We want to add a vibrating cockroach to our cat toy range. It's for indoor cats that are alone with one bored owner: switch it on, put it down, and it scuttles over tile, wood or laminate and finds its own way off walls and chair legs. It's meant to be a big toy cockroach, so keep it within 55 mm long, 25 mm wide and 22 mm high, feelers included, and under 10 g so a kitten can bat it about. Plan on 300,000 a year.

It needs two hours of running from one battery, and the owner must be able to buy a new one in any corner shop. There may be toddlers in the house, so follow the toy safety rules on batteries: the battery comes out only with a tool, and whatever fastens the door stays on the door when it's open. The cat will bite it and tug at anything soft, and nothing should come off. People are clumsy with small switches, so assume a thumb shoving at 10 N against the end of the travel.

We're an ordinary toy factory: toolroom, presses for plastics and rubber, metal stamping, printing, packing, plus the usual outside suppliers for motors, electronics, castings, turned parts, wire, textiles and batteries. Final assembly is by hand at our existing benches, so nobody should have to hold loose bits in place while soldering.

## Design

**What makes it run**

The toy has to hop. A spinning off-centre weight pushes it into the floor for half a turn and lifts it for the other half. If raked, springy legs carry it, they bend on the way down and spring forward on the way up. The lift must beat the toy's weight, which is 0.098 N at the 10 g limit and 0.071 N at the 7.2 g I expect. There is no steering: it has to bounce off walls with a soft nose.

**The battery sets the body**

An alkaline AAA cell weighs more than 10 g, and its 44.5 mm plus an 11.6 mm motor already passes 55 mm. A CR2032 is 20 mm across. On edge it needs 24 mm of height with 1 mm walls and 2 mm of floor clearance. Flat, it needs over 26 mm of width with legs beside it.

An LR44 button cell, 11.6 by 5.4 mm and 2 g, fits. Laid flat it would need a shell 13.8 mm wide. Stood on edge, its axis across the body, it uses the height that a humped back has anyway, and the lower shell is 11 mm wide at the waist. That width comes from the 8.5 mm slide switch, which lies across the body and leaves about 1 mm of wall at each end.

From tail to nose the order is door screw, cell, switch, motor, weight. The cell's bottom is 3 mm above the floor, so the door bulges down to 2 mm. The belly is at 4 mm, the two stops for the knob reach down to 2.5 mm and the knob to 1.5 mm.

**Motor and weight**

I buy a coreless vibration motor, 4 mm across and 8 mm long in the can, with its weight crimped on. It is 11.6 mm long overall and the shell is about 9 mm wide inside, so it can't lie across. It lies along the body, with the weight in the head.

The weight is 0.26 g of tungsten alloy with its centre 0.82 mm off the shaft. At 7,900 rpm (827 rad/s) it pulls with 0.00026 × 0.00082 × 827² = 0.15 N, twice what the toy weighs. A steel weight of the same size would give about 0.08 N, too little for a 10 g toy.

Lifting the weight from rest takes 0.26 g × 9.81 × 0.82 mm = 0.002 mN m. The motor stalls at 0.018 mN m, so it starts in any position. It drives directly, without gears, and its own two bushes carry the 0.15 N.

A loose motor would rattle and waste the shaking. A square silicone sleeve grips the can and is squeezed 0.05 mm on each flat between two cradle ribs below and one rib above. Stops 8.3 mm apart hold the can lengthwise.

**Legs that can't be pulled out**

Twelve separate legs would mean 3.6 million small pieces a year, each one something for a cat to pull out. I mould legs, wings and collar as one cover of soft TPU, with the antennae as ridges on the collar.

The legs taper from 2.15 to 1.75 mm and stand 4.7 mm apart in two rows of six. Five pairs have their tips 2.1 mm behind their roots and drive. The tail pair is nearly upright, with 0.5 mm of rake, and drags. The weight turns about 7 mm ahead of the front roots, so it works those legs hardest, while the cell loads the rear.

A stretched cover would peel off under teeth. Four eyes reach in from its rim, each over a 1.2 mm peg of the lower shell, and the upper shell shuts them in. An eye has 2 × 0.8 × 1 mm of rubber beside its hole. A TPE of 7 MPa would tear there at about 11 N; the TPU, at about 25 MPa, holds 40 N.

**Shells, door and screw**

At this volume steel moulds pay, so both shells and the door are injection moulded in ABS with 1 mm walls and a straight pull. The lower shell carries the switch, contacts and motor. The upper one drops over a 0.6 mm lip and is solvent-bonded. The four pegs go on through the eyes and crush the flats of hexagon sockets, which hold the shells shut while the cement sets. 

The door hooks in with a tongue at the front and takes one bought screw at the tail, 1.4 by 7 mm with a plain 1 mm shank. The thread is driven once through a 1.2 mm hole in the door. From then on the shank turns free in it, and the thread, 0.1 mm larger all round, should keep it from slipping back. Backed out 3.1 mm, the screw has let go of its boss and should stay in the door.

**One loop of current**

The circuit is cell, plus contact, switch, motor, minus contact. There is no board. Each contact is stamped from 0.15 mm spring steel in a progressive die, and its barbs bite into a slot beside the cell. Its leaf presses with about 1 N, an estimate still to be tested. The toy shakes at 0.15 N / 7.2 g = 21 m/s², which throws the 2 g cell with only 0.04 N.

Each contact has an arm that runs forward out of the cell bay. The plus arm ends on the switch's end pin, the minus arm in a solder lug. So the only wires are the motor's own two leads, 0.54 mm thick, and no lead or solder lies beside the cell.

**Assembly and service**

1. The switch drops into its pocket in the lower shell, knob through the belly.
2. The two contacts press into their slots.
3. The sleeved motor presses into its cradle.
4. The shell goes into a soldering nest, which clamps the ends of the two leads on the switch's middle pin and the lug. Three joints are soldered from above, where they stand clear of the plastic, and a spot of glue holds the leads.
5. The cover is stretched over the upper shell, and the pair is cemented and pressed on.
6. The cell goes in from below, then the door and its screw.

The owner can change the cell. Nothing else can be serviced, because the shells are bonded.

**Check against the brief**

- **Size:** met, at 45 mm long and 16 mm wide, and 18.4 mm high over the top stud, against 55, 25 and 22 mm.
- **Mass:** met by estimate at 7.2 g of the 10 g allowed; to be weighed.
- **Two hours of running:** to be tested. 120 mAh / 27 mA gives 4.4 hours on paper, but a button cell yields much less at this drain.
- **Battery from any shop:** met, one LR44.
- **Tool to open, fastener stays on:** the tool is met by the screw's cross recess. That the screw stays on isn't shown: the door's hole overlaps its thread by only 0.1 mm all round, and the thread formed there on the way in may let it turn out again. Moulded doors must be tried by pulling the screw and by turning it too far; if it comes out, the hole must be tighter. How the closed door stands drops and bites is to be tested.
- **10 N on the switch:** not shown yet, though two stops are drawn for it. The knob's stem would stand it alone: at its very tip it is 10 N × 5 mm over a section modulus of 1 mm³, or 50 MPa, and POM yields at about 65 MPa. But the bought switch's frame holds only the last 1 mm of the knob, and would have to take the same 50 N mm. Spread over that grip it is 100 N on each 0.75 mm² half, or 133 MPa, which crushes the POM. So two stops moulded on the belly catch the knob 1 mm from its tip at the ends of its travel, which leaves the frame 10 N × 1 mm, or 27 MPa. That is true only if a stop catches the knob before the switch's own end stop does. As drawn it doesn't: at the end of the travel each stop is still 0.05 mm clear of the knob, so the frame takes the thumb first, until the knob has bent that far. Mouldings and bought switches vary by more than that, so the stops must be set closer, by an amount worked out from the tolerances of both. With the knob levering over it, a stop takes about 14 N, 1.5 mm below the belly. Over a section modulus of 0.9 mm³ that is 23 MPa, half of what ABS stands. Whether the switch still clicks over between them, and a thumb still moves it, is to be tested.
- **Runs on hard floors and leaves walls:** to be tested. The lift is there on a fresh cell, but grip and path depend on the floor. It also fades as the cell runs down: at 69% of the speed it is 0.15 × 0.69² = 0.07 N, which only just equals the toy's weight.
- **Nothing comes off under a cat's teeth:** to be tested. A determined cat can beat the 11 N that an eye would hold in TPE. The soft TPU takes an eye to 1.6 mm² × 25 MPa = 40 N, and whether such a cat can beat that too is not known. Free antennae would be weaker: near the tip, 0.5 mm² gives 3.5 N in TPE and 12.5 N in TPU, so they are ridges on the collar. A nose peg free at its top would break before its eye: 40 N × 0.5 mm over a section modulus of 0.17 mm³ is 118 MPa, and ABS yields at about 45 MPa. So it ends in a socket like the other three. Held at both ends it bears 40 N × 1 mm / 8, or 29 MPa. Between the eyes the rim can be pulled out, though it springs back. What an ordinary cat does is to be tested. A torn-off piece could choke a toddler. Whether eyes and pegs hold, the cover still stretches on and the legs still spring is to be tested.
- **300,000 a year:** met in the choice of process; every made piece comes from a mould or a progressive die.
- **Hand assembly:** met with a soldering nest. Switch, contacts and motor stay in place by themselves before soldering, but the ends of the two leads would have to be hooked on or held. The nest, made in your toolroom, clamps them in place.

Two weak spots remain. On its side the toy rests flat on wing and leg tips, and the motor is far too weak to right it, so the cat or the owner must. And only the switch stops it: left on under a sofa, it runs the cell flat. Both stay open until you say whether they can be left to the owner.

**Teeth and thumbs decide**

The cover's eyes hold on paper only, and the knob's stops and the door's captive screw aren't shown to work yet. The toy can't be released until moulded samples have been bitten, tugged and shoved, and their door screws tried.

design.py (build123d, millimetres) builds the pieces and their assembly, and ends with product, the parts list, where each made piece names the folder of its shop programs. Its other words: bodies: what moves as one, the first standing still; joins: how the copies of a body hold; joints: a tree, each at 0 in the pose drawn; after: joints that move first; holds_by: the pair that keeps a setting, or hand, or load; flexible: thin and springy; cables: drawn only; order: each copy with the way it comes from, and how far; show: about six seconds of the product at work; limbs: a latch, tab or flap that bends as part of its piece; yearly: how many are made in a year; spec: the ratings, loads, sizes and flows of such a product; turn: leaves its place by turning; drives: what moves each axis. Part 1 of 2:

FILE: design.py
"""Vibrating cockroach cat toy. A motor spins an off-centre weight about the long axis; twelve raked rubber legs turn the shaking into a run.

Cover, shells and door share one origin: on the floor, under the tail of the rim, with x toward the nose. Plans list the half at +y."""

import functools
import math

from build123d import *


# Widths follow from the cell and the crosswise switch

# Levels above the floor
BULGE_Z = 2  # underside of the cell door
BELLY_Z = 4
DECK_Z = 6.4  # seam between door and lower shell
RIM_Z = 9.5  # underside of the yellow rim
FLANGE_Z = 9.6
SEAM_Z = 10.6  # seam between the shells, and the cover's ledge
BAND_Z = 11.6  # wings and head lean in from here
RIM_TOP = 12.1

# Mouldings
WALL = 1
RIB = 0.95  # at the tip: as thin as will fill in ABS
RIB_DRAFT = 0.6
FIT = 0.2  # clearance between two mouldings, or across a moulded pocket
PLAY = 0.05
LEAD_IN = 0.3
OVERRUN = 20  # cutters and ribs run out this far
TRIM = 0.1  # lofts run this far past the face that ends them

# Wings and back. Rows: x; half width of the wings and height of their crest; half width of the upper shell at the seam; half width and height of the spine
TAIL_ROWS = [(0.1, 0.7, 12, 0, 0.1, 0), (0.5, 2, 12.3, 0, 0.5, 0)]
BACK_ROWS = [
    (1.4, 3.3, 12.6, 2, 1, 13.5),
    (2.9, 4.7, 13.3, 3.3, 1.4, 13.9),
    (5.1, 6.1, 14.4, 4.6, 1.7, 14.5),
    (8, 7.1, 15.7, 5.3, 1.9, 15.3),
    (11.5, 7.6, 16.8, 5.5, 1.9, 16.1),
    (15, 7.9, 17.4, 5.7, 1.9, 16.7),
    (18.5, 8.1, 17.7, 5.9, 1.9, 17.2),
    (22, 8.1, 17.6, 6, 2, 17.4),
    (25, 8.1, 17.1, 6, 2.4, 17.4),
    (28, 8, 16.2, 5.9, 3.1, 16.9),
    (31, 7.8, 14.7, 5.9, 4.2, 15.5),
    (33.3, 7.4, 13.1, 5.9, 5.1, 13.7),
    (34.9, 7, 12, 6.1, 5.8, 12.2),
]
WING_T = 1  # at the crest
GRIP = 0.15  # the cover's pocket is this much tighter than the shells, so that it shakes with them
WING_LIP = 0.45  # from the crest to the spine
LIP_R = 0.6
LIP_FADE = 0.12  # the lip's rounding fades out toward the tail
WING_CURVE = [(0, 0), (0.04, 0.15), (0.27, 0.66), (0.6, 1), (1, 1)]  # control points from a soft crease at the band to the crest, as shares inward and upward
SHOULDER_CURVE = [(0, 0), (0.03, 0.76), (0.3, 0.98), (1, 1)]  # the same for the shell under the wing
RIM_ROUND = 0.4
TAIL_LIFT = [(0, 11), (0.1, 10), (1.8, 9.7), (5.5, RIM_Z)]  # control points: the rim's underside curls up at the tail
TAIL_GAP = 0.4  # between the spine's end and the rim
GROOVE_D = 0.7
GROOVE_LIFT = 0.4  # the groove fades out at its lower end
GROOVE_RUN_OUT = 1.5
GROOVE_STEPS = 12
GROOVE_DEPTHS = (0.1, 0.2, 0.2, 0.2, 0.3)
GROOVES = [  # each from band to crest: x, and degrees above the seam as seen from the centre line
    [(17, 12), (15.2, 26), (12.7, 38), (9.3, 50), (6.2, 61)],
    [(21.8, 12), (20.2, 26), (18.1, 40), (14.8, 56), (11.7, 68)],
    [(26.3, 10), (25.2, 23), (23.5, 38), (21, 56), (18.4, 70)],
    [(30.4, 10), (29.4, 20), (28.2, 32), (26.4, 48), (24.1, 66)],
]
NOTCH_X = (5.6, 11.4, 18.3, 24.1)  # the crest steps where each groove runs out
NOTCH = (1.5, 0.6, 0.35)  # length behind and ahead, and depth
STUD_D = 1.4
STUD_X = 2.7
STUD_PITCH = 5.4
STUD_COUNT = 5
STUD_STEM = 0.25  # a dome on a short stem, since a ball would not leave the mould

HEAD_X = 37.6  # the crown
HEAD_CHEEK = [(33.2, 0), (33.7, 3.6), (34.8, 6), (36.3, 6.9), (39.2, 6.5), (42.6, 4.9)]
HEAD_FACE = [(44.2, 2.7), (43.8, 0)]  # corner and hollow middle of the face
HEAD_ROWS = [  # z, and the share of the base that is left behind the crown, ahead of it and across
    (BAND_Z, 1, 1, 1),
    (13.4, 0.93, 0.84, 0.87),
    (15.1, 0.77, 0.59, 0.66),
    (16.4, 0.52, 0.37, 0.44),
    (17.2, 0.27, 0.21, 0.24),
    (17.5, 0.07, 0.07, 0.07),
]
NECK_X = 30.5
NECK_TOP = 15.2
NECK_W = 5  # half width at the band
NECK_SKIN = 1.8  # at the ridge: the rib below is 0.6 of it, and leaves no sink mark
NECK_FLANK = (0.5, 0.66)  # a point of its flank, as shares across and upward

# Collar and antennae
COLLAR_SIDE = [(33.5, 6.3), (33.9, 7.3), (34.9, 7.9), (36.5, 8.1), (39.6, 7.6), (43.1, 5.9), (44.7, 4.1), (45.1, 2.4), (44.8, 0)]
PAD_PLAN = [(34.9, 7.1), (36.8, 7.1), (36.8, 8), (35.7, 8), (34.9, 7.7)]  # a small step under each corner of the collar
PAD_H = 0.25
ANTENNA_PATH = [(44, 3.9, 12), (42.2, 5.8, 12), (39.4, 7, 12)]  # a low ridge swept back along the collar's top: free ones would be bitten off
ANTENNA_D = (1, 0.6)  # at root and tip

# Legs
LEG_X = 8.1
LEG_PITCH = 4.7
LEG_Y = [5.9, 6.3, 6.6, 6.7, 6.7, 6.5]  # the rows follow the rim, from tail to head
LEG_RAKE = [0.5, 2.1, 2.1, 2.1, 2.1, 2.1]  # tip behind root: the last pair drags, the others drive
LEG_D = (2.15, 1.75)  # at root and tip
HEEL_D = 1.2  # a ridge grows out of the back of each leg, and ends in a heel above the tip
HEEL_PATH = [(0.2, 0.3), (0.55, 0.5), (0.88, 0.55)]  # share of the leg's length, and distance behind its middle
LEG_FLEX = (-10, 25)  # degrees: dragged forward, and folded back under a paw until the knob meets the floor
LEG_ROOTS = [(LEG_X + k * LEG_PITCH, side * y, rake) for side in (-1, 1) for k, (y, rake) in enumerate(zip(LEG_Y, LEG_RAKE))]

# Lower shell
WAIST_X = 21
WAIST_Y = 5.45
DOOR_X = 20.9  # the belly's edge ahead of the door
TUB_SIDE = [(2.3, 0), (6.8, 4.5), (WAIST_X, WAIST_Y), (25.5, WAIST_Y), (37.5, 4.3), (38, 4.9)]
TUB_NOSE = [(40.6, 4.7), (43.4, 3.2), (43.9, 0)]
TUB_CORNERS = (1.2, 6, 1.8)  # radii at tail, cheek and nose
THROAT_R = 0.4  # both edges of the step from throat to cheek
TUB_DRAFT = 1.5
NOSE_RAKE = 8
CHEEK_CUT = [(37, 4.2), (44, 3.1)]  # foot of the chamfer under the cheek
CHEEK_LEAN = 30
BELLY_BREAK = (0.25, 0.4)  # the belly's edge: inward and upward
FLANGE_SIDE = [(1.8, 1.6), (3, 2.9), (5.1, 4.1), (7, 4.7), (WAIST_X, 5.5), (26, 5.5), (34.4, 5.2), (36.4, 6.4), (39.2, 6), (42.4, 4.5), (44, 2.4)]
FLANGE_R = 1.4
FLOOR_Z = BELLY_Z + 1.2

# Cell door
DOOR_TAIL_Z = 5
DOOR_REAR = [(8.2, DOOR_TAIL_Z), (10.2, 2.7), (12.3, BULGE_Z)]
DOOR_FRONT = [(16.6, BULGE_Z), (19.3, 2.7), (DOOR_X - FIT, BELLY_Z)]
DOOR_LEAN = 0.5  # of each side, from seam to underside
DOOR_ROUND = 0.4
SEAM_BREAK = 0.15
CUP_D = 4.8  # guard round the screw's head
CUP_Z = 4
TONGUE_W = 6.2
TONGUE_L = 1.1
TONGUE_TOP = DECK_Z - PLAY
DOOR_SWING = 40  # degrees until the tongue is free

# Door screw: captive, 1.4 x 7 with a pan head. It forms 2 diameters of thread, whose grip locks it against the shaking
SCREW_X = 6.5
SCREW_D = 1.4
SCREW_L = 7
SCREW_PITCH = 0.5
SCREW_POINT = 0.4
SHANK_D = 1  # plain shank under the head: the screw backs right out of the boss before its thread meets the door's lip
SHANK_L = 3.8
SCREW_HEAD_D = 2.7
SCREW_HEAD_H = 1.15
SCREW_HEAD_R = 0.5
RECESS = (1.6, 0.5, 0.35, 0.8)  # the cross: length at top and bottom, width, depth
SCREW_SEAT_Z = 5.2
KEEPER_D = SHANK_D + FIT  # the door's lip: the thread is driven through it once, and then holds the screw in the door
KEEPER_L = 0.7
PILOT_D = 1.1
PILOT_Z = SCREW_SEAT_Z + SHANK_L
CLEAR_D = 1.5
BOSS_D = 3
BOSS_TOP = SCREW_SEAT_Z + SCREW_L

# Cell: LR44 at its largest to IEC 60086, which allows a height down to 5.0; on edge, its can toward +y
CELL_D = 11.6
CELL_H = 5.4
CELL_CAP_D = 8.8
CELL_CAP_H = 0.3
CELL_EDGE_R = 0.4
CELL_X = 13.9
CELL_Z = BULGE_Z + WALL + CELL_D / 2
BAY_L = CELL_D + FIT
BAY_W = CELL_H + 0.3
BAY_TOP = CELL_Z + CELL_D / 2 + 0.25

# Cell contacts, drawn as fitted. Leaf and posts bend together, 0.45 mm at the crown, and press with 1 N
STRIP_T = 0.15
CONTACT_W = 4.8
CONTACT_H = 6.1  # the leaf's tip is 1 inside the bay, whose walls centre the cell before it gets there
CONTACT_Y = 3.55  # the plate's back
CONTACT_Z = DECK_Z + WALL
CONTACT_CORNERS = (0.3, 0.8)  # radii at foot and top
CONTACT_BAR = 0.9  # joins posts and leaf at the top
LEAF_W = 2
LEAF_GAP = 0.3
LEAF_ROOT = 0.3  # flat between the bar and the first bend
LEAF_BEND_R = 0.6
LEAF_ANGLE = 11
LEAF_FREE = 7  # degrees of preload
LEAF_ARC_R = LEAF_BEND_R + STRIP_T / 2
LEAF_L = (CONTACT_Y - STRIP_T - CELL_H / 2 - 2 * LEAF_ARC_R * (1 - math.cos(math.radians(LEAF_ANGLE)))) / math.sin(math.radians(LEAF_ANGLE))
SKI_ANGLE = 62  # the tip turns back as a lead-in for the cell
SKI_L = 0.9  # with no cell in, the tip still lies behind the bay's wall
BARB = 0.2
BARB_L = 0.7
BARB_BITE = 0.1
BARB_H = 2.4
SLOT_T = 0.25
SLOT_GRIP = 0.3  # of each post, behind the dovetail
WINDOW = (LEAF_W + 2 * LEAF_GAP, 2 * (CONTACT_Y + 0.35))  # through the deck, for both leaves
ARM_H = 3.6  # an arm takes each contact forward out of the bay, so that no lead or solder lies beside the cell
ARM_W = 1
FLAG_L = 0.5  # the plus arm turns in and lies on the switch's end pin
FLAG_BEND_R = 1.5 * LEAF_BEND_R  # this bend runs with the grain of the strip
LUG_AT = (7.9, 5.5)  # the minus arm turns up and ends in a solder lug: ahead of the contact's middle, above its foot
LUG_HOLE = 0.4
FENCE_TOP = CONTACT_Z + ARM_H + ARM_W  # the bay's front wall rises between the arms, and keeps them off the cell

# Slide switch SPDT 8.5 x 3.7, 2 mm travel, upside down across the belly
SWITCH_X = 23.1
KNOB_Z = 1.5
KNOB_L = 5
KNOB_ALONG = 2
KNOB_ACROSS = 1.5
KNOB_BREAK = 0.2
KNOB_PLAY = 0.5  # all round, in the 2.5 x 5 slot that the switch's maker asks for
KNOB_STOP = (3, 1.8)  # across and along the travel: a stop under the belly at each end
KNOB_STOP_Z = KNOB_Z + 1  # it catches the knob near its tip, before the switch's frame has to
SWITCH_TRAVEL = 2
SWITCH_L = 8.5
SWITCH_W = 3.7
SWITCH_H = 3.5
FRAME_T = 0.2
FRAME_H = 2.7
KNOB_FOOT = 1  # inside the frame
PIN_SIZE = (0.6, 0.4, 3.2)
PIN_PITCH = 2.5
SWITCH_SEAT_Z = KNOB_Z + KNOB_L
SWITCH_BASE_Z = SWITCH_SEAT_Z + SWITCH_H
SWITCH_LEDGE_Y = (TONGUE_W + FIT) / 2
SWITCH_SEATS = (0.9, 3.5)  # the rear seat's front and the front seat's middle, from the belly's edge
FOOT_AT = (SWITCH_X + 0.8, 3.8)  # the upper shell's feet on the switch
FOOT_W = 1
PIN_X = SWITCH_X - PIN_SIZE[1] / 2  # the pins' rear face
FLAG_X = PIN_X - PLAY / 2 - CELL_X  # the plus arm's reach, from the contact's middle

# Vibration motor 4 x 8 with tungsten weight, in a square sleeve
MOTOR_X = 27.9  # rear face
MOTOR_Z = 8.6
CAN_D = 4
CAN_L = 8
MOTOR_L = 11.6
CAN_WALL = 0.2
REAR_BUSH_L = 1
SHAFT_PLAY = 0.06
BUSH_D = 2.1
BUSH_L = 0.85
SHAFT_D = 0.6
WASHER_D = 1.25
WEIGHT_R = 2.25
WEIGHT_L = 2
HUB_W = 1.8
HUB_H = 0.8
HUB_L = 1.7
HUB_FLANK = 75
MOTOR_RPM = 7900  # on 1.5 V: the weight then pulls with 0.15 N, twice what the toy weighs
SLEEVE_W = 4.9
SLEEVE_R = 1
SLEEVE_BORE = CAN_D - 0.1
SQUEEZE = 0.05  # on each flat as moulded; stretched on the can it is 0.08, a sixth of the wall, and lifts the upper shell with under 3 N
CRADLE_X = (MOTOR_X + 1.4, MOTOR_X + CAN_L - 1.4)
HOLD_DOWN_X = (31.4, 34.4)  # the rib that presses the sleeve into both cradles
HOLD_DOWN_T = 1.05
CAN_PLAY = (0.25, 0.05)  # to the rear and the front stop, which take a can at the top of its maker's 8 +-0.2
WEIGHT_CLEAR = 0.5  # the front stop is hollowed to leave the weight this much, with the can on the rear stops
REAR_STOP_Y = 1.3
REAR_STOP_TOP = MOTOR_Z - 0.5  # under the leads

# Seam between the shells: a lip of the lower shell laps inside the upper one, and both are cemented
SEAM_LAND = 0.5  # outside the lip
SEAM_LIP_H = 0.6
SEAM_LIP_X = (6, 42.2)
SEAM_LIP_DRAFT = 5  # which also leads the upper shell on

# Four pegs of the lower shell each pass through an eye of the cover, which the upper shell then shuts in.
# All go on into hexagon sockets, whose flats they crush: that holds the shells shut while the cement sets, and the pegs at both ends
PEG_D = 1.2
TAIL_PEG = (3.45, 0, 180, 2)  # x, y, the way to the rim, and height above the seam
NECK_PEGS = [(CRADLE_X[1], s * 3.95, s * 90, 1.5) for s in (1, -1)]
NOSE_PEG = (41.8, 0, 0, 1.5)
PEGS = [TAIL_PEG, *NECK_PEGS, NOSE_PEG]
SOCKET_AF = PEG_D - 0.08
SOCKET_BOSS_D = 3
EYE_D = 2.8
EYE_REACH = 3
TAIL_EYE_X = 2.7  # behind this the eye is as wide as the tail

# Leads: AWG 32
LEAD_D = 0.54
LEAD_Y = 0.9
LEAD_BEND = 1.8

MIN_Z = (Align.CENTER, Align.CENTER, Align.MIN)
MAX_Z = (Align.CENTER, Align.CENTER, Align.MAX)
UP, DOWN = (0, 0, 1), (0, 0, -1)


def tan(degrees):
    return math.tan(math.radians(degrees))


def flipped(points):
    """The other half of a plan, running back."""
    return [(x, -y) for x, y in reversed(points) if y]


def between(start, end, shares):
    return [(start[0] + (end[0] - start[0]) * u, start[1] + (end[1] - start[1]) * v) for u, v in shares]


def hit(body, origin, direction):
    """Where a ray leaves the body."""
    return max((p for p, _ in body.find_intersection_points(Axis(origin, direction))), key=Vector(direction).dot)


# Sections and plans


def wing_section(x, wide, crest, shell, spine, top):
    """Across both wings: a band with a rounded foot, the curve to the crest, and a lip that falls toward the spine."""
    low, ridge, lip = RIM_Z - TRIM, spine + WING_LIP, min(LIP_R, LIP_FADE * x + PLAY / 2)
    with BuildSketch(Plane.YZ.offset(x)) as section:
        with BuildLine():
            for s in (1, -1):
                Bezier((s * (wide - RIM_ROUND), low), (s * wide, RIM_Z), (s * wide, RIM_Z), (s * wide, BAND_Z))
                Bezier(*between((s * wide, BAND_Z), (s * ridge, crest), WING_CURVE))
                Bezier((s * ridge, crest), (s * (ridge - lip), crest), (s * (ridge - lip), crest - lip))
            Line((lip - ridge, crest - lip), (ridge - lip, crest - lip))
            Line((RIM_ROUND - wide, low), (wide - RIM_ROUND, low))
        make_face()
    return section.sketch


def back_section(x, wide, crest, shell, spine, top, inset=0):
    """Across the upper shell: a shoulder under each wing and the flat spine between them."""
    shell, spine, low, foot, top = shell - inset, spine - inset, SEAM_Z - 3 * TRIM - inset, crest - WING_T - inset, top - inset
    with BuildSketch(Plane.YZ.offset(x)) as section:
        with BuildLine():
            for s in (1, -1):
                Bezier(*between((s * shell, low), (s * spine, foot), SHOULDER_CURVE))
            Polyline((spine, foot), (spine - PLAY, top), (PLAY - spine, top), (-spine, foot))
            Line((-shell, low), (shell, low))
        make_face()
    return section.sketch


def head_section(z, behind=1, ahead=1, across=1, inset=0):
    """Round cheeks, a facet on each side and the hollow face."""
    rear, front, side = HEAD_X - HEAD_CHEEK[0][0], HEAD_FACE[0][0] - HEAD_X, max(y for _, y in HEAD_CHEEK)

    def shrunk(x, y):
        share = behind * (1 - inset / rear) if x < HEAD_X else ahead * (1 - inset / front)
        return HEAD_X + (x - HEAD_X) * share, y * across * (1 - inset / side)

    cheek, (corner, middle) = [shrunk(*p) for p in HEAD_CHEEK], [shrunk(*p) for p in HEAD_FACE]
    round_back = flipped(cheek) + cheek
    with BuildSketch(Plane.XY.offset(z - inset)) as section:
        with BuildLine():
            Spline(*round_back)
            Line(cheek[-1], corner)
            ThreePointArc(corner, middle, (corner[0], -corner[1]))
            Line((corner[0], -corner[1]), round_back[0])
        make_face()
    return section.sketch


def flange_plan(z, inset=0):
    """The lower shell's top, which closes head and tail from below."""
    with BuildSketch(Plane.XY.offset(z)) as plan:
        Polygon(*(FLANGE_SIDE + flipped(FLANGE_SIDE))[::-1], align=None)
        if inset:
            offset(amount=-inset, kind=Kind.INTERSECTION)
        fillet(plan.vertices(), FLANGE_R - inset)
    return plan.sketch


def seam_lip(gap=0):
    """The lip along the seam, which stops short of the cover's eyes; with a gap, the rebate for it."""
    high = SEAM_LIP_H + gap
    with BuildPart() as lip:
        loft([flange_plan(SEAM_Z, SEAM_LAND - gap), flange_plan(SEAM_Z + high, SEAM_LAND - gap + high * tan(SEAM_LIP_DRAFT))], ruled=True)
        extrude(flange_plan(SEAM_Z, WALL + 2 * gap), high, dir=UP, mode=Mode.SUBTRACT)
        with Locations((sum(SEAM_LIP_X) / 2, 0, SEAM_Z)):
            Box(SEAM_LIP_X[1] - SEAM_LIP_X[0] + 4 * gap, OVERRUN, OVERRUN, mode=Mode.INTERSECT)
        with Locations((NECK_PEGS[0][0], 0, SEAM_Z)):
            Box(EYE_D + WALL - 4 * gap, OVERRUN, OVERRUN, mode=Mode.SUBTRACT)
    return lip.part


def eye_plan(z, gap=0):
    """The cover's four eyes, each on a tab from the rim; with a gap, their notches in the lower shell. The holes are left for the pegs."""
    with BuildSketch(Plane.XY.offset(z)) as plan:
        with Locations(*[Location((x, y), way) for x, y, way, _ in PEGS]):
            with Locations((EYE_REACH / 2, 0)):
                SlotCenterToCenter(EYE_REACH, EYE_D + 2 * gap)
        with Locations((TAIL_EYE_X + gap, 0)):
            Rectangle(EYE_REACH, 3 * EYE_D, align=(Align.MAX, Align.CENTER))
        with Locations(*[peg[:2] for peg in PEGS]):
            Circle(PEG_D / 2, mode=Mode.SUBTRACT)
    return plan.sketch


def tub_plan(z, inset=0):
    """The lower shell at height z: pointed tail, waist, throat, and the cheeks round the weight."""
    lean, rake = (FLANGE_Z - z) * tan(TUB_DRAFT), (FLANGE_Z - z) * tan(NOSE_RAKE)
    side = [(x + lean, y - lean if y else 0) for x, y in TUB_SIDE]
    nose = [(x - rake * share, y - lean if y else 0) for (x, y), share in zip(TUB_NOSE, (0.5, 1, 1))]
    tail_r, cheek_r, nose_r = (r - inset for r in TUB_CORNERS)
    with BuildSketch(Plane.XY.offset(z)) as plan:
        Polygon(*(side + nose + flipped(side + nose))[::-1], align=None)
        if inset:
            offset(amount=-inset, kind=Kind.INTERSECTION)
        if inset < THROAT_R:
            fillet(plan.vertices().sort_by(Axis.X)[-9:-7], THROAT_R + inset)
            fillet(plan.vertices().sort_by(Axis.X)[-7:-5], THROAT_R - inset)
        fillet(plan.vertices().sort_by(Axis.X)[-5:-3], cheek_r)
        fillet(plan.vertices().sort_by(Axis.X)[-3:], nose_r)
        fillet(plan.vertices().sort_by(Axis.X)[:3], tail_r)
    return plan.sketch


def door_plan(z, inset=0):
    """The rear of the lower shell's outline at the door's seam."""
    lean = (FLANGE_Z - DECK_Z) * tan(TUB_DRAFT)
    side = [(x + lean, y - lean if y else 0) for x, y in TUB_SIDE[:4]]
    with BuildSketch(Plane.XY.offset(z)) as plan:
        Polygon(*(side + flipped(side))[::-1], align=None)
        if inset:
            offset(amount=-inset, kind=Kind.INTERSECTION)
        fillet(plan.vertices().sort_by(Axis.X)[:3], max(TUB_CORNERS[0] - inset, LEAD_IN))
    return plan.sketch


def door_profile(inset=0):
    """The door from the side: flat under the tail, then the bulge over the cell."""
    with BuildSketch(Plane.XZ) as profile:
        with BuildLine():
            Polyline(DOOR_FRONT[-1], (DOOR_FRONT[-1][0], SEAM_Z), (0, SEAM_Z), (0, DOOR_TAIL_Z), DOOR_REAR[0])
            ThreePointArc(*DOOR_REAR)
            Line(DOOR_REAR[-1], DOOR_FRONT[0])
            ThreePointArc(*DOOR_FRONT)
        make_face()
        if inset:
            offset(amount=-inset)
    return profile.sketch


# Cover


def horn(path, diameters):
    """A round taper along a path, ending in a ball."""
    root, tip = diameters
    with BuildPart() as taper:
        for share in (0, 0.25, 0.5, 0.75, 1):
            with BuildSketch(Plane(path @ share, z_dir=path % share, x_dir=(path % share).cross(Vector(1, 0, 0)))):
                Circle((root + (tip - PLAY - root) * share**1.5) / 2)
        loft()
        with Locations(Plane(path @ 1, z_dir=path % 1)):
            Sphere(tip / 2)
    return taper.part


@functools.cache
def leg(rake):
    """Leaves the rim square and curves back to the floor."""
    with BuildLine() as path:
        TangentArc((0, 0, RIM_Z + WALL / 2), (-rake, 0, LEG_D[1] / 2), tangent=DOWN)
    with BuildLine() as ridge:
        ThreePointArc(*[path.edge() @ share - Vector(behind, 0, 0) for share, behind in HEEL_PATH])
    with BuildPart() as limb:
        add(horn(path.edge(), LEG_D))
        add(horn(ridge.edge(), (HEEL_D, HEEL_D)))
    return limb.part


def antenna(side):
    with BuildLine() as path:
        ThreePointArc(*[(x, side * y, z) for x, y, z in ANTENNA_PATH])
    return horn(path.edge(), ANTENNA_D)


def groove(wings, stations):
    """The cutter for one groove: it dips into the wing above the band and notches the crest."""
    points = []
    for (x, angle), depth in zip(stations, GROOVE_DEPTHS):
        out = Vector(0, 1, 0).rotate(Axis.X, angle)
        points.append(hit(wings, (x, 0, SEAM_Z), out) + out * (GROOVE_D / 2 - depth))
    lead = (points[0] - points[1]).normalized() + Vector(0, GROOVE_LIFT, 0)
    with BuildLine() as line:
        path = Spline(points[0] + lead, *points, points[-1] + (points[-1] - points[-2]).normalized() * GROOVE_RUN_OUT)
    with BuildPart() as cutter:
        for share in (k / GROOVE_STEPS for k in range(GROOVE_STEPS + 1)):
            way = path % share
            with BuildSketch(Plane(path @ share, z_dir=way, x_dir=way.cross(Vector(0, 1, 1)).cross(way))):
                Circle(GROOVE_D / 2)
        loft()
    return cutter.part


def crest_at(x):
    """The height of the wings' crest."""
    a, b = next((a, b) for a, b in zip(BACK_ROWS, BACK_ROWS[1:]) if x <= b[0])
    return a[2] + (b[2] - a[2]) * (x - a[0]) / (b[0] - a[0])


@functools.cache
def cover_outside():
    """Wings, collar, antennae and legs, before the pocket for the body is cut."""
    with BuildPart() as collar:
        with BuildSketch(Plane.XY.offset(RIM_Z - PLAY)):
            with BuildLine():
                rim = Spline(*COLLAR_SIDE, *flipped(COLLAR_SIDE))
                Line(rim @ 1, rim @ 0)
            make_face()
        extrude(amount=RIM_TOP - RIM_Z + PLAY)
        fillet(collar.edges().filter_by(GeomType.BSPLINE), RIM_ROUND)
        with BuildSketch(Plane.XY.offset(RIM_Z - PAD_H)):
            Polygon(*PAD_PLAN, align=None)
            Polygon(*flipped(PAD_PLAN), align=None)
        extrude(amount=PAD_H + RIM_ROUND)
    with BuildPart() as outside:
        loft([wing_section(*row) for row in TAIL_ROWS + BACK_ROWS])
        with BuildSketch(Plane.XZ):
            with BuildLine():
                Bezier(*TAIL_LIFT)
                Polyline(TAIL_LIFT[-1], (HEAD_X, RIM_Z), (HEAD_X, 0), (0, 0), TAIL_LIFT[0])
            make_face()
        extrude(amount=OVERRUN, both=True, mode=Mode.SUBTRACT)
        cutters = [groove(outside.part, stations) for stations in GROOVES]
        add(cutters + [cutter.mirror(Plane.XZ) for cutter in cutters], mode=Mode.SUBTRACT)
        with BuildSketch(Plane.XZ):
            behind, ahead, depth = NOTCH
            for x in NOTCH_X:
                flanks = [(x + run, crest_at(x + run) + depth) for run in (2 * ahead, -2 * behind)]
                Polygon((x, crest_at(x) - depth), *flanks, align=None)
        extrude(amount=OVERRUN, both=True, mode=Mode.SUBTRACT)
        add([collar.part, *(Pos(x, y) * leg(rake) for x, y, rake in LEG_ROOTS)])
        add([antenna(1), antenna(-1)])
    return outside.part


@functools.cache
def cover_pocket():
    """The body's room in the cover: the back with a slot over the spine, the head, and the opening inside the ledge, less the eyes."""
    x, wide, crest, shell, spine, _ = BACK_ROWS[0]
    rows = [(x - TAIL_GAP, wide, crest - TAIL_GAP / 2, shell - TAIL_GAP, spine - TAIL_GAP / 2), *(row[:5] for row in BACK_ROWS[1:])]
    with BuildPart() as pocket:
        loft([back_section(x, wide, crest - GRIP, shell - GRIP, spine, crest + WALL) for x, wide, crest, shell, spine in rows])
        extrude(head_section(RIM_Z, inset=GRIP), RIM_TOP - RIM_Z + WALL, dir=UP)
        split(bisect_by=Plane.XY.offset(SEAM_Z))
        extrude(flange_plan(SEAM_Z, GRIP), SEAM_Z - RIM_Z + WALL / 2, dir=DOWN)
        extrude(eye_plan(SEAM_Z), SEAM_Z - FLANGE_Z, dir=DOWN, mode=Mode.SUBTRACT)
    return pocket.part


def make_cover():
    with BuildPart() as cover:
        add(cover_outside())
        add(cover_pocket(), mode=Mode.SUBTRACT)
    return cover.part


# Upper shell


def back_body(inset=0):
    """Back, neck and head as one lump; with an inset, the hollow inside."""
    wide, low, top = NECK_W - inset, BAND_Z - 2 * TRIM - 1.2 * inset, NECK_TOP - NECK_SKIN * inset / WALL
    rows = BACK_ROWS
    if inset:  # the hollow stops short of both ends, and lies deeper where the spine is steep
        rows = [(*row[:5], row[5] - inset * (math.hypot(1, (b[5] - a[5]) / (b[0] - a[0])) - 1)) for a, row, b in zip(rows, rows[1:], rows[2:])]
    flank = (wide * NECK_FLANK[0], low + (top - low) * NECK_FLANK[1])
    with BuildPart() as body:
        loft([back_section(*row, inset) for row in rows])
        loft([head_section(*row, inset) for row in HEAD_ROWS])
        extrude(head_section(BAND_Z, inset=inset), BAND_Z - RIM_Z, dir=DOWN)
        with BuildSketch(Plane.YZ.offset(NECK_X)):
            with BuildLine():
                Spline((-wide, low), (-flank[0], flank[1]), (0, top), flank, (wide, low))
                Line((wide, low), (-wide, low))
            make_face()
        extrude(amount=HEAD_X - WALL - NECK_X)
        split(bisect_by=Plane.XY.offset(SEAM_Z))
    return body.part


@functools.cache
def upper_outside():
    with BuildPart() as outside:
        add(back_body())
        for foot in [hit(outside.part, (STUD_X + k * STUD_PITCH, 0, SEAM_Z), UP) for k in range(STUD_COUNT)]:
            with BuildSketch(Plane.XZ.shift_origin(foot)):
                with BuildLine():
                    dome = CenterArc((0, STUD_STEM), STUD_D / 2, 0, 90)
                    Polyline(dome @ 1, (0, -WALL / 2), (STUD_D / 2, -WALL / 2), dome @ 0)
                make_face()
            revolve(axis=Axis(foot, UP))
    return outside.part


@functools.cache
def upper_room():
    """The hollow of the upper shell with its rebate and sockets, less ribs and bosses."""
    with BuildPart() as room:
        add(back_body(WALL))
        # the wall stands on the whole width of the lower one
        loft([flange_plan(SEAM_Z, WALL), flange_plan(SEAM_Z + CELL_D, WALL + CELL_D * tan(RIB_DRAFT))], ruled=True, mode=Mode.INTERSECT)
        with BuildSketch(Plane.XY.offset(MOTOR_Z + SLEEVE_W / 2 - SQUEEZE)):  # one rib, under the neck's ridge, squeezes the motor's sleeve
            with Locations((sum(HOLD_DOWN_X) / 2, 0)):
                Rectangle(HOLD_DOWN_X[1] - HOLD_DOWN_X[0], HOLD_DOWN_T)
        extrude(amount=CELL_H, taper=-RIB_DRAFT, mode=Mode.SUBTRACT)
        with BuildSketch(Plane.XY.offset(BAY_TOP)):  # a stop over each edge of the cell, under the wings
            with Locations((CELL_X, CELL_H / 2), (CELL_X, -CELL_H / 2)):
                Rectangle(RIB, 2 * WALL)
        extrude(amount=WALL, taper=-RIB_DRAFT, mode=Mode.SUBTRACT)
        with BuildSketch(Plane.XY.offset(SEAM_Z)):  # ribs over the switch, and the sockets' bosses
            with Locations(*[Location((x, y), way) for x, y, way, _ in PEGS]):
                with Locations((SOCKET_BOSS_D / 2, 0)):
                    SlotCenterToCenter(SOCKET_BOSS_D, SOCKET_BOSS_D)
            with Locations((SCREW_X, 0)):  # room for the screw's boss
                Rectangle(BOSS_D + FIT, OVERRUN, mode=Mode.SUBTRACT)
            with Locations(*[(FOOT_AT[0], s * (FOOT_AT[1] + FOOT_W / 2)) for s in (1, -1)]):
                Rectangle(FOOT_W, 2 * FOOT_W)
        extrude(amount=CELL_H, taper=-RIB_DRAFT, mode=Mode.SUBTRACT)
        add(seam_lip(PLAY))
        for x, y, _, height in PEGS:
            with BuildSketch(Plane.XY.offset(SEAM_Z)):
                with Locations((x, y)):
                    RegularPolygon(SOCKET_AF / 2, 6, major_radius=False)
            extrude(amount=height + FIT)
            with Locations((x, y, SEAM_Z)):
                Cone(PEG_D / 2 + LEAD_IN / 2, PEG_D / 2 - LEAD_IN / 2, LEAD_IN, align=MIN_Z)
    return room.part


@functools.cache
def upper_feet():
    """Two feet below the seam, which keep the switch in its pocket."""
    with BuildPart() as feet:
        with Locations(*[(x, y, SEAM_Z) for x, y in (FOOT_AT, *flipped([FOOT_AT]))]):
            Box(FOOT_W, FOOT_W, SEAM_Z - SWITCH_BASE_Z - PLAY, align=MAX_Z)
    return feet.part


def make_upper_shell():
    with BuildPart() as shell:
        add(upper_outside())
        add(upper_room(), mode=Mode.SUBTRACT)
        add(upper_feet())
    return shell.part


# Lower shell


@functools.cache
def lower_outside():
    with BuildPart() as outside:
        loft([tub_plan(BELLY_Z, BELLY_BREAK[0]), tub_plan(BELLY_Z + BELLY_BREAK[1]), tub_plan(FLANGE_Z)], ruled=True)
        for s in (1, -1):  # chamfers under the cheeks
            (x0, y0), (x1, y1) = CHEEK_CUT
            along = Vector(x1 - x0, s * (y1 - y0), 0)
            with BuildSketch(Plane((x0, s * y0, BELLY_Z), x_dir=along.cross(Vector(UP)) * -s, z_dir=along * s)):
                Polygon((-WALL * tan(CHEEK_LEAN), -WALL), (3 * WALL, -WALL), (3 * WALL, 3 * WALL / tan(CHEEK_LEAN)), align=None)
            extrude(amount=along.length, dir=along, mode=Mode.SUBTRACT)
        extrude(flange_plan(FLANGE_Z), SEAM_Z - FLANGE_Z, dir=UP)
        with Locations(*[(SWITCH_X, s * ((KNOB_ALONG + SWITCH_TRAVEL + KNOB_STOP[1]) / 2 + PLAY), KNOB_STOP_Z) for s in (1, -1)]):  # stops for the knob
            Box(*KNOB_STOP, BELLY_Z + WALL - KNOB_STOP_Z, align=MIN_Z)
        with Locations((DOOR_X, 0, DECK_Z)):  # the door's place
            Box(DOOR_X, OVERRUN, DECK_Z, align=(Align.MAX, Align.CENTER, Align.MAX), mode=Mode.SUBTRACT)
        with BuildSketch(Plane.XY.offset(DECK_Z)):  # lead-in of the cell bay
            with Locations((CELL_X, 0)):
                Rectangle(BAY_L + LEAD_IN, BAY_W + LEAD_IN)
        extrude(amount=LEAD_IN, taper=math.degrees(math.atan(0.5)), mode=Mode.SUBTRACT)
        with Locations((CELL_X, 0, DECK_Z)):
            Box(*WINDOW, LEAD_IN, align=MIN_Z, mode=Mode.SUBTRACT)
        with Locations((SCREW_X, 0, DECK_Z)):  # clearance and pilot hole for the door screw
            Cone((CLEAR_D + PLAY) / 2, CLEAR_D / 2, PILOT_Z - LEAD_IN - DECK_Z, align=MIN_Z, mode=Mode.SUBTRACT)
            # it is open toward the bay, where a wall would be too thin to fill
            Box(CELL_X - BAY_L / 2 - SCREW_X + PLAY, PILOT_D + FIT, PILOT_Z - LEAD_IN - DECK_Z, align=(Align.MIN, Align.CENTER, Align.MIN), mode=Mode.SUBTRACT)
            Cylinder(PILOT_D / 2, SEAM_Z - DECK_Z, align=MIN_Z, mode=Mode.SUBTRACT)
            Cone((CLEAR_D + LEAD_IN) / 2, CLEAR_D / 2, LEAD_IN, align=MIN_Z, mode=Mode.SUBTRACT)
        with Locations((SCREW_X, 0, PILOT_Z)):
            Cone(CLEAR_D / 2, PILOT_D / 2, LEAD_IN, align=MAX_Z, mode=Mode.SUBTRACT)
    return outside.part


@functools.cache
def lower_room():
    """The hollow of the lower shell with its openings and notches, less deck, ribs and bosses."""
    deep, bay_front, slot_w = SEAM_Z - FLOOR_Z, CELL_X + BAY_L / 2, CONTACT_W + 2 * (BARB - BARB_BITE)
    switch_front, root = SWITCH_X + (SWITCH_W + FIT) / 2, RIB + 2 * deep * tan(RIB_DRAFT)
    with BuildPart() as cradle:
        with BuildSketch(Plane.XY.offset(FLOOR_Z)):
            with Locations(*[(x, 0) for x in CRADLE_X]):
                Rectangle(root, OVERRUN)
        extrude(amount=FLANGE_Z - FLOOR_Z, taper=RIB_DRAFT)
        with BuildSketch(Plane.YZ):
            half, seat = SLEEVE_W / 2 - SQUEEZE, MOTOR_Z - SLEEVE_W / 2 + SQUEEZE
            side = [(half - PLAY / 2, seat), (half + PLAY / 2, FLANGE_Z - LEAD_IN), (half + LEAD_IN, FLANGE_Z)]
            Polygon(*side, *[(-y, z) for y, z in side[::-1]], align=None)
        extrude(amount=HEAD_X, mode=Mode.SUBTRACT)
    with BuildPart() as stops:  # two ribs between switch and motor: their ends stop the switch and the motor's can
        with BuildSketch(Plane.XY.offset(FLOOR_Z)):
            with Locations((switch_front, REAR_STOP_Y), (switch_front, -REAR_STOP_Y)):
                Rectangle(MOTOR_X - CAN_PLAY[0] - switch_front, root, align=(Align.MIN, Align.CENTER))
        extrude(amount=REAR_STOP_TOP - FLOOR_Z, taper=RIB_DRAFT)
        chamfer(stops.edges().group_by(Axis.Z)[-1].filter_by(Axis.Y), LEAD_IN)
    with BuildPart() as room:
        loft([tub_plan(FLOOR_Z, WALL), tub_plan(SEAM_Z, WALL)], ruled=True)
        with Locations((DOOR_X, 0, CONTACT_Z)):  # deck over the door
            Box(DOOR_X, OVERRUN, CONTACT_Z, align=(Align.MAX, Align.CENTER, Align.MAX), mode=Mode.SUBTRACT)
        with BuildSketch(Plane.XY.offset(CONTACT_Z)):
            with Locations(((bay_front + DOOR_X) / 2, 0)):  # wall between cell and switch
                Rectangle(DOOR_X - bay_front, OVERRUN)
            with Locations((SCREW_X, 0)):  # screw boss
                Circle(BOSS_D / 2 + 3 * PLAY)
            with Locations(*[(CELL_X, s * (BAY_W / 2 + WALL * 1.5)) for s in (1, -1)]):  # seats of the contacts
                Rectangle(slot_w + 2 * (RIB + PLAY), WALL * 3)
        extrude(amount=deep, taper=RIB_DRAFT, mode=Mode.SUBTRACT)
        with BuildSketch(Plane.XY.offset(CONTACT_Z)):  # a rib from the boss to each side of the tail, which is hollow
            with Locations((SCREW_X, 0)):
                with PolarLocations(BOSS_D / 2, 2, 135, 180):
                    Rectangle(BOSS_D, root)
        extrude(amount=FLANGE_Z - CONTACT_Z, taper=RIB_DRAFT, mode=Mode.SUBTRACT)
        with BuildSketch(Plane.XY.offset(CONTACT_Z)):
            with Locations((CELL_X, 0)):
                dovetail = [(CONTACT_W / 2 - SLOT_GRIP, BAY_W / 2 - PLAY), (slot_w / 2, CONTACT_Y - SLOT_T), (slot_w / 2, CONTACT_Y)]
                dovetail += [(-x, y) for x, y in dovetail[::-1]]
                Polygon(*dovetail, *flipped(dovetail), align=None)
        extrude(amount=SEAM_Z - CONTACT_Z)
        with BuildSketch(Plane.XY.offset(DECK_Z + LEAD_IN)):  # the cell comes in through the deck
            with Locations((CELL_X, 0)):
                Rectangle(BAY_L, BAY_W)
                Rectangle(*WINDOW)
        extrude(amount=SEAM_Z - DECK_Z - LEAD_IN, taper=-RIB_DRAFT)
        with BuildSketch(Plane.XY.offset(SEAM_Z - LEAD_IN)):  # lead-in of the contacts' slots
            with Locations((CELL_X, 0)):
                Rectangle(slot_w, 2 * CONTACT_Y)
        extrude(amount=LEAD_IN, taper=-30)
        with BuildSketch(Plane.XY.offset(FLOOR_Z)):  # seats of the switch; the rear pair also guides the door's tongue
            for s in (1, -1):
                with Locations((DOOR_X + SWITCH_SEATS[0], s * (SWITCH_LEDGE_Y + WALL))):
                    Rectangle(SWITCH_SEATS[0] + WALL / 2, 2 * WALL, align=(Align.MAX, Align.CENTER))
                with Locations((DOOR_X + SWITCH_SEATS[1], s * (SWITCH_LEDGE_Y + WALL))):
                    Rectangle(root, 2 * WALL)
        extrude(amount=deep, taper=RIB_DRAFT, mode=Mode.SUBTRACT)
        for z, draft in ((SWITCH_SEAT_Z, RIB_DRAFT), (SEAM_Z - LEAD_IN, 20)):  # the switch's pocket, and its lead-in
            with BuildSketch(Plane.XY.offset(z)):
                with Locations((SWITCH_X, 0)):
                    Rectangle(SWITCH_W + FIT, SWITCH_L + FIT)
            extrude(amount=SEAM_Z - z, taper=-draft)
        add([cradle.part, stops.part], mode=Mode.SUBTRACT)
        with Locations((MOTOR_X + CAN_L + CAN_PLAY[1] + RIB / 2, 0, FLOOR_Z)):  # stop ahead of the motor
            Box(RIB, OVERRUN, MOTOR_Z - BUSH_D / 2 - LEAD_IN / 2 - FLOOR_Z, align=MIN_Z, mode=Mode.SUBTRACT)
        with BuildSketch(Plane.YZ.offset(MOTOR_X - CAN_PLAY[0] + MOTOR_L - WEIGHT_L - WEIGHT_CLEAR)):  # its hollow behind the weight
            with Locations((0, MOTOR_Z)):
                Circle(WEIGHT_R + WEIGHT_CLEAR)
        extrude(amount=WEIGHT_CLEAR)
        with BuildSketch(Plane.XY.offset(FLOOR_Z)):  # rib from the nose peg to the nose
            with Locations(NOSE_PEG[:2]):
                Rectangle(EYE_REACH, root, align=(Align.MIN, Align.CENTER))
        extrude(amount=FLANGE_Z - FLOOR_Z, taper=RIB_DRAFT, mode=Mode.SUBTRACT)
        with Locations(*[(x, y, FLOOR_Z) for x, y, _, _ in PEGS]):
            Cone(PEG_D / 2 + PLAY, PEG_D / 2, FLANGE_Z - FLOOR_Z, align=MIN_Z, mode=Mode.SUBTRACT)
            Cylinder(PEG_D / 2, deep, align=MIN_Z, mode=Mode.SUBTRACT)
        extrude(eye_plan(FLANGE_Z, 2 * PLAY), SEAM_Z - FLANGE_Z, dir=UP)
        with BuildSketch(Plane.XY.offset(BELLY_Z)):  # slot for the knob
            with Locations((SWITCH_X, 0)):
                RectangleRounded(KNOB_ACROSS + 2 * KNOB_PLAY, KNOB_ALONG + SWITCH_TRAVEL + 2 * KNOB_PLAY, KNOB_PLAY)
        extrude(amount=FLOOR_Z - BELLY_Z)
    return room.part


@functools.cache
def lower_top():
    """What stands above the seam: the lip, the pegs, the screw's boss and the bay's front wall."""
    bay_front = CELL_X + BAY_L / 2
    with BuildPart() as top:
        with BuildSketch(Plane.XY.offset(SEAM_Z)):
            with Locations(((bay_front + DOOR_X) / 2, 0)):
                Rectangle(WALL, 2 * (CONTACT_Y - STRIP_T - PLAY))
        extrude(amount=FENCE_TOP - SEAM_Z, taper=RIB_DRAFT)
        chamfer(top.edges().group_by(Axis.Z)[-1].filter_by(Axis.X), LEAD_IN)
        with BuildSketch(Plane.XY.offset(SEAM_Z)):
            with Locations((SCREW_X, 0)):
                Circle(BOSS_D / 2)
                Circle(PILOT_D / 2, mode=Mode.SUBTRACT)
        extrude(amount=BOSS_TOP - SEAM_Z)
        add(seam_lip())
        for x, y, _, height in PEGS:
            with Locations((x, y, SEAM_Z)):
                Cylinder(PEG_D / 2, height, align=MIN_Z)
            chamfer(top.edges(Select.LAST).sort_by(Axis.Z)[-1], FIT)
    return top.part


def make_lower_shell():
    with BuildPart() as shell:
        add(lower_outside())
        add(lower_room(), mode=Mode.SUBTRACT)
        add(lower_top())
    return shell.part


# Cell door


@functools.cache
def door_outside():
    edge = DECK_Z - SEAM_BREAK
    with BuildPart() as outside:
        loft([door_plan(BULGE_Z - TRIM, DOOR_LEAN), door_plan(edge), door_plan(DECK_Z, SEAM_BREAK)], ruled=True)
        extrude(door_profile(), OVERRUN, both=True, mode=Mode.INTERSECT)
        underside = outside.edges().filter_by_position(Axis.Z, 0, DOOR_TAIL_Z + PLAY)
        fillet(underside.filter_by(lambda edge: edge.center().X < CUP_D or abs(edge.center().Y) > WALL), DOOR_ROUND)
        with Locations((SCREW_X, 0, CUP_Z)):
            Cylinder(CUP_D / 2, edge - CUP_Z - WALL / 2, align=MIN_Z)
            Cylinder((SCREW_HEAD_D + FIT) / 2, SCREW_SEAT_Z - CUP_Z, align=MIN_Z, mode=Mode.SUBTRACT)
            Cylinder(KEEPER_D / 2, DECK_Z, align=MIN_Z, mode=Mode.SUBTRACT)
        with BuildSketch(Plane.XZ):  # tongue, which hooks over the belly
            root, tip, under = DOOR_X - WALL / 2, DOOR_X + TONGUE_L, FLOOR_Z + FIT / 2
            Polygon((root, under), (tip - LEAD_IN, under), (tip, under + LEAD_IN), (tip, TONGUE_TOP), (root, TONGUE_TOP), align=None)
        extrude(amount=TONGUE_W / 2, both=True)
    return outside.part


@functools.cache
def door_room():
    """The hollow of the bulge, whose floor carries the cell, and the recess over the screw's lip."""
    with BuildPart() as room:
        loft([door_plan(BULGE_Z, DOOR_LEAN + WALL), door_plan(DECK_Z, WALL)], ruled=True)
        extrude(door_profile(WALL - PLAY), OVERRUN, both=True, mode=Mode.INTERSECT)
        split(bisect_by=Plane.YZ.offset(CELL_X - BAY_L / 2 + WALL / 2))
        with Locations((SCREW_X, 0, DECK_Z)):
            Cylinder(CLEAR_D / 2, DECK_Z - SCREW_SEAT_Z - KEEPER_L, align=MAX_Z)
    return room.part


def make_cell_door():
    with BuildPart() as door:
        add(door_outside())
        add(door_room(), mode=Mode.SUBTRACT)
    return door.part


# Small made pieces


def make_motor_sleeve():
    """As moulded, before it is stretched over the motor's can."""
    with BuildPart() as sleeve:
        with BuildSketch():
            RectangleRounded(SLEEVE_W, SLEEVE_W, SLEEVE_R)
            Circle(SLEEVE_BORE / 2, mode=Mode.SUBTRACT)
        extrude(amount=CAN_L)
    return sleeve.part


def contact_plate():
    """Two barbed posts, and a leaf that hangs between them."""
    leaf_top = CONTACT_H - CONTACT_BAR
    with BuildPart() as contact:
        with BuildSketch() as plate:
            Rectangle(CONTACT_W, CONTACT_H, align=(Align.CENTER, Align.MIN))
            for corners, radius in zip((0, -1), CONTACT_CORNERS):
                fillet(plate.vertices().group_by(Axis.Y)[corners], radius)
            Rectangle(LEAF_W + 2 * LEAF_GAP, leaf_top, align=(Align.CENTER, Align.MIN), mode=Mode.SUBTRACT)
            for s in (1, -1):
                Polygon(*[(s * CONTACT_W / 2, BARB_H - BARB_L), (s * (CONTACT_W / 2 + BARB), BARB_H), (s * CONTACT_W / 2, BARB_H + BARB / 2)][::s], align=None)
        extrude(amount=STRIP_T)
        with BuildLine(Plane.YZ):
            root = Line((leaf_top, STRIP_T / 2), (leaf_top - LEAF_ROOT, STRIP_T / 2))
            knee = JernArc(root @ 1, (-1, 0), LEAF_ARC_R, -LEAF_ANGLE)
            leaf = PolarLine(knee @ 1, LEAF_L, 180 - LEAF_ANGLE)
            nose = JernArc(leaf @ 1, leaf % 1, LEAF_ARC_R, SKI_ANGLE)
            PolarLine(nose @ 1, SKI_L, 180 - LEAF_ANGLE + SKI_ANGLE)
        with BuildSketch(Plane.XZ.offset(-leaf_top)):
            Rectangle(LEAF_W, STRIP_T, align=(Align.CENTER, Align.MIN))
        sweep()
    return contact.part


def make_plus_contact():
    """On the cell's can. Its arm ends in a flag for the switch's end pin."""
    with BuildPart() as contact:
        add(contact_plate())
        with BuildLine(Plane.XZ.offset(-ARM_H)):
            arm = Line((CONTACT_W / 2, STRIP_T / 2), (FLAG_X - FLAG_BEND_R - STRIP_T, STRIP_T / 2))
            corner = JernArc(arm @ 1, (1, 0), FLAG_BEND_R + STRIP_T / 2, 90)
            Line(corner @ 1, corner @ 1 + Vector(0, 0, FLAG_L))
        with BuildSketch(Plane.YZ.offset(CONTACT_W / 2)):
            with Locations((ARM_H, 0)):
                Rectangle(ARM_W, STRIP_T, align=(Align.MIN, Align.MIN))
        sweep()
    return contact.part


def make_minus_contact():
    """On the cell's cap. Its arm ends in a lug for the motor's blue lead."""
    ahead, above = LUG_AT
    with BuildPart() as contact:
        add(contact_plate())
        with BuildSketch():
            with Locations((-CONTACT_W / 2, ARM_H)):
                Rectangle(ahead - CONTACT_W / 2, ARM_W, align=(Align.MAX, Align.MIN))
            with Locations((-ahead, (ARM_H + ARM_W / 2 + above) / 2)):
                SlotCenterToCenter(above - ARM_H - ARM_W / 2, ARM_W, rotation=90)
            with Locations((-ahead, above)):
                Circle(LUG_HOLE / 2, mode=Mode.SUBTRACT)
        extrude(amount=STRIP_T)
    return contact.part




def make_motor_can():
    with BuildPart() as can:
        Cylinder(CAN_D / 2, CAN_L, align=MIN_Z)
        Cylinder(BUSH_D / 2, CAN_L + BUSH_L, align=MIN_Z)
        fillet(can.edges().group_by(Axis.Z)[-1], CAN_WALL)
        chamfer(can.edges().group_by(Axis.Z)[0], CAN_WALL / 2)
        Cylinder(CAN_D / 2 - CAN_WALL, CAN_WALL, align=MIN_Z, mode=Mode.SUBTRACT)  # the brush cap lies inside the rim
        with Locations((0, 0, REAR_BUSH_L)):
            Cylinder((SHAFT_D + SHAFT_PLAY) / 2, MOTOR_L, align=MIN_Z, mode=Mode.SUBTRACT)
    return can.part


def make_motor_shaft():
    with BuildPart() as shaft:
        with Locations((0, 0, MOTOR_L)):
            Cylinder(SHAFT_D / 2, MOTOR_L - REAR_BUSH_L - PLAY, align=MAX_Z)
        with Locations((0, 0, MOTOR_L - WEIGHT_L)):
            Cylinder(WASHER_D / 2, MOTOR_L - WEIGHT_L - CAN_L - BUSH_L - PLAY, align=MAX_Z)
    return shaft.part


def make_motor_weight():
    with BuildPart() as weight:
        with BuildSketch(Plane.XY.offset(MOTOR_L)):
            Circle(WEIGHT_R)
            split(bisect_by=Plane.XZ)
        extrude(amount=-WEIGHT_L)
        with BuildSketch(Plane.XY.offset(MOTOR_L)):  # hub, crimped over the shaft
            Trapezoid(HUB_W, HUB_H, HUB_FLANK, align=(Align.CENTER, Align.MIN))
        extrude(amount=-HUB_L)
        Cylinder(SHAFT_D / 2, MOTOR_L, align=MIN_Z, mode=Mode.SUBTRACT)
    return weight.part


def make_switch_body():
    with BuildPart() as body:
        Box(SWITCH_L - 2 * FRAME_T, SWITCH_W - 2 * FRAME_T, SWITCH_H, align=MIN_Z)
        with Locations((0, 0, SWITCH_H)):
            Box(SWITCH_L, SWITCH_W, FRAME_H, align=MAX_Z)  # steel frame folded round the base
            Box(KNOB_ALONG + SWITCH_TRAVEL + FRAME_T, KNOB_ACROSS + FRAME_T, KNOB_FOOT, align=MAX_Z, mode=Mode.SUBTRACT)
        with GridLocations(PIN_PITCH, 0, 3, 1):
            Box(*PIN_SIZE, align=MAX_Z)
    return body.part


def make_switch_knob():
    with BuildPart() as knob:
        with Locations((-SWITCH_TRAVEL / 2, 0, SWITCH_H + KNOB_L)):
            Box(KNOB_ALONG, KNOB_ACROSS, KNOB_L + KNOB_FOOT - PLAY, align=MAX_Z)
        chamfer(knob.edges().group_by(Axis.Z)[-1], KNOB_BREAK)
    return knob.part


def make_cell():
    with BuildPart() as cell:
        Cylinder(CELL_D / 2, CELL_H - CELL_CAP_H, align=MIN_Z)
        fillet(cell.edges().filter_by(GeomType.CIRCLE), CELL_EDGE_R)
        Cylinder(CELL_CAP_D / 2, CELL_H, align=MIN_Z)
        fillet(cell.edges().group_by(Axis.Z)[-1], CELL_EDGE_R / 2)
    return cell.part

def make_door_screw():
    top, bottom, width, depth = RECESS
    with BuildPart() as screw:
        Cylinder(SCREW_HEAD_D / 2, SCREW_HEAD_H, align=MIN_Z)
        fillet(screw.edges().group_by(Axis.Z)[-1], SCREW_HEAD_R)
        Cylinder(SHANK_D / 2, SHANK_L, align=MAX_Z)
        with Locations((0, 0, -SHANK_L)):
            Cylinder(SCREW_D / 2, SCREW_L - SHANK_L, align=MAX_Z)
        chamfer(screw.edges().group_by(Axis.Z)[0], SCREW_POINT)
        for plane in (Plane.XZ, Plane.YZ):
            with BuildSketch(plane):
                Polygon((-top / 2, SCREW_HEAD_H), (-bottom / 2, SCREW_HEAD_H - depth), (bottom / 2, SCREW_HEAD_H - depth), (top / 2, SCREW_HEAD_H), align=None)
            extrude(amount=width / 2, both=True, mode=Mode.SUBTRACT)
    return screw.part


AT_MOTOR = Location(Plane((MOTOR_X, 0, MOTOR_Z), x_dir=(0, 1, 0), z_dir=(1, 0, 0)))
AT_SWITCH = Location(Plane((SWITCH_X, 0, SWITCH_BASE_Z), x_dir=(0, 1, 0), z_dir=DOWN))
AT_PLUS, AT_MINUS = [Location(Plane((CELL_X, s * CONTACT_Y, CONTACT_Z), x_dir=(s, 0, 0), z_dir=(0, -s, 0))) for s in (1, -1)]

if __name__ == "__main__":
    assembly = Compound(children=[
        Location() * make_lower_shell(),  # Lower shell-1
        Location() * make_upper_shell(),  # Upper shell-1
        Location() * make_cover(),  # Cover-1
        Location() * make_cell_door(),  # Cell door-1
        Location((SCREW_X, 0, SCREW_SEAT_Z), (180, 0, 0)) * make_door_screw(),  # Door screw-1
        Location((CELL_X, CELL_H / 2, CELL_Z), (90, 0, 0)) * make_cell(),  # Cell-1
        AT_PLUS * make_plus_contact(),  # Plus contact-1
        AT_MINUS * make_minus_contact(),  # Minus contact-1
        AT_SWITCH * make_switch_body(),  # Switch body-1
        AT_SWITCH * make_switch_knob(),  # Switch knob-1
        AT_MOTOR * make_motor_sleeve(),  # Motor sleeve-1
        AT_MOTOR * make_motor_can(),  # Motor can-1
        AT_MOTOR * make_motor_shaft(),  # Motor shaft-1
        AT_MOTOR * make_motor_weight(),  # Motor weight-1
    ])

BROWN = "#86301f plastic"
MOTOR = "coreless vibration motor 4 x 8 with eccentric weight, 1.5 V 0.04 W, 7900 rpm"
SWITCH = "slide switch SPDT, 8.5 x 3.7, 2 mm travel, lever 5"
LEGS = [f"{side} leg {len(LEG_Y) - k}" for side in ("right", "left") for k in range(len(LEG_Y))]
SHOW_FLEX = 6
LEG_ROOM, FLEX_Z = LEG_D[0] / 2 + 2 * PLAY, RIM_Z - LEAD_IN
PIN_Z = MOTOR_Z + 2 * LEAD_BEND
LUG = [CELL_X + LUG_AT[0], STRIP_T - CONTACT_Y, CONTACT_Z + LUG_AT[1]]
REARWARD = [-1, 0, 0]
OVER_SWITCH_X = MOTOR_X + CAN_WALL - 2 * LEAD_BEND
TO_MIDDLE_PIN = [["body", [x, y, PIN_Z], [-1, -0.35, 0]] for x, y in ((OVER_SWITCH_X, LEAD_Y / 2), (PIN_X + PIN_SIZE[1], 0))]
TO_LUG = [["body", [x, -PIN_PITCH / 2, LUG[2]], REARWARD] for x in (OVER_SWITCH_X, LUG[0] + LEAD_BEND)] + [["body", LUG, [0, -1, 0]]]


def motor_lead(y):
    """From the brush cap up between the rear stops."""
    return [["body", [MOTOR_X + CAN_WALL, y, MOTOR_Z], REARWARD], ["body", [MOTOR_X + CAN_WALL - LEAD_BEND, y, MOTOR_Z + LEAD_BEND], UP]]


def stride(turns, flex):
    """Half a turn of the weight: as it swings down the legs give, as it swings up they spring back."""
    return {"move": {"motor": 360 * turns, **dict.fromkeys(LEGS, flex)}, "seconds": 0.3, "steady": True}


product = {
    "name": "Vibrating cockroach cat toy",
    "yearly": 300000,
    "pieces": {
        "Lower shell": {"folder": "lower_shell", "material": "ABS", "finish": BROWN},
        "Upper shell": {"folder": "upper_shell", "material": "ABS", "finish": BROWN},
        "Cell door": {"folder": "cell_door", "material": "ABS", "finish": BROWN},
        "Cover": {"folder": "cover", "material": "TPU", "finish": "#ffd820 plastic"},
        "Motor sleeve": {"folder": "motor_sleeve", "material": "silicone", "finish": "black rubber"},
        "Plus contact": {"folder": "plus_contact", "material": "spring steel", "finish": "nickel", "flexible": True},
        "Minus contact": {"folder": "minus_contact", "material": "spring steel", "finish": "nickel", "flexible": True},
        "Door screw": {"bought": "captive thread-forming screw for battery doors 1.4 x 7, pan head, cross recess, plain shank 1.0", "material": "zinc steel", "finish": "zinc steel", "grams": 0.1,
                       "threads": [{"male": True, "d": SCREW_D, "pitch": -SCREW_PITCH, "from": [0, 0, -SHANK_L], "to": [0, 0, -SCREW_L]}]},
        "Cell": {"bought": "alkaline button cell LR44, 1.5 V 0.12 Ah", "material": "steel, nickel plated", "finish": "nickel", "grams": 2},
        "Switch body": {"bought": SWITCH, "material": "zinc steel", "finish": "zinc steel", "grams": 0.24},
        "Switch knob": {"bought": SWITCH, "material": "pom", "finish": "black plastic", "grams": 0.04},
        "Motor can": {"bought": MOTOR, "material": "steel, nickel plated", "finish": "nickel", "grams": 0.42},
        "Motor shaft": {"bought": MOTOR, "material": "stainless steel", "finish": "steel", "grams": 0.04},
        "Motor weight": {"bought": MOTOR, "material": "tungsten alloy", "finish": "steel", "grams": 0.26},
    },
    "bodies": {"body": ["Lower shell-1"], "rotor": ["Motor shaft-1", "Motor weight-1"], "knob": ["Switch knob-1"]},
    "joins": [
        ["Upper shell-1", "Lower shell-1", "glue"],  # solvent cement in the lap and on the four pressed pegs
        ["Cover-1", "Upper shell-1", "snap"],  # stretched on, until ledge and eyes close under the shell's edge; the lower shell's pegs then lock it
        ["Plus contact-1", "Lower shell-1", "press"],  # the barbs bite into the slot
        ["Minus contact-1", "Lower shell-1", "press"],
        ["Plus contact-1", "Switch body-1", "solder"],  # the flag, on the end pin
        ["Motor sleeve-1", "Motor can-1", "press"],  # stretched on, then squeezed between the ribs of both shells
    ],
    "joints": [
        {"name": "motor", "type": "hinge", "on": "body", "moves": "rotor", "at": [MOTOR_X + CAN_L, 0, MOTOR_Z], "axis": [1, 0, 0]},
        {"name": "switch", "type": "slide", "on": "body", "moves": "knob", "at": [SWITCH_X, -SWITCH_TRAVEL / 2, SWITCH_SEAT_Z], "axis": [0, 1, 0], "range": [0, SWITCH_TRAVEL],
         "holds_by": ["Switch knob-1", "Switch body-1"]},  # the switch's own detent; off as drawn
    ],
    # A leg has no pivot or stop: it bends along its whole length, any way, and folds back together with those behind it
    "limbs": [
        {"name": name, "of": "Cover-1", "box": [[x - rake - LEG_ROOM, y - LEG_ROOM, -PLAY], [x + LEG_ROOM, y + LEG_ROOM, FLEX_Z]],
         "at": [x, y, FLEX_Z], "axis": [0, 1, 0], "range": list(LEG_FLEX), "after": dict.fromkeys(LEGS[k - k % len(LEG_Y):k], LEG_FLEX[1])}
        for k, (name, (x, y, rake)) in enumerate(zip(LEGS, LEG_ROOTS))
    ],
    "drives": [{"joint": "motor", "by": ["Motor can-1", "Motor shaft-1"], "rated": 0.000013, "peak": 0.000018, "speed": MOTOR_RPM * 6}],  # direct drive, on 1.5 V
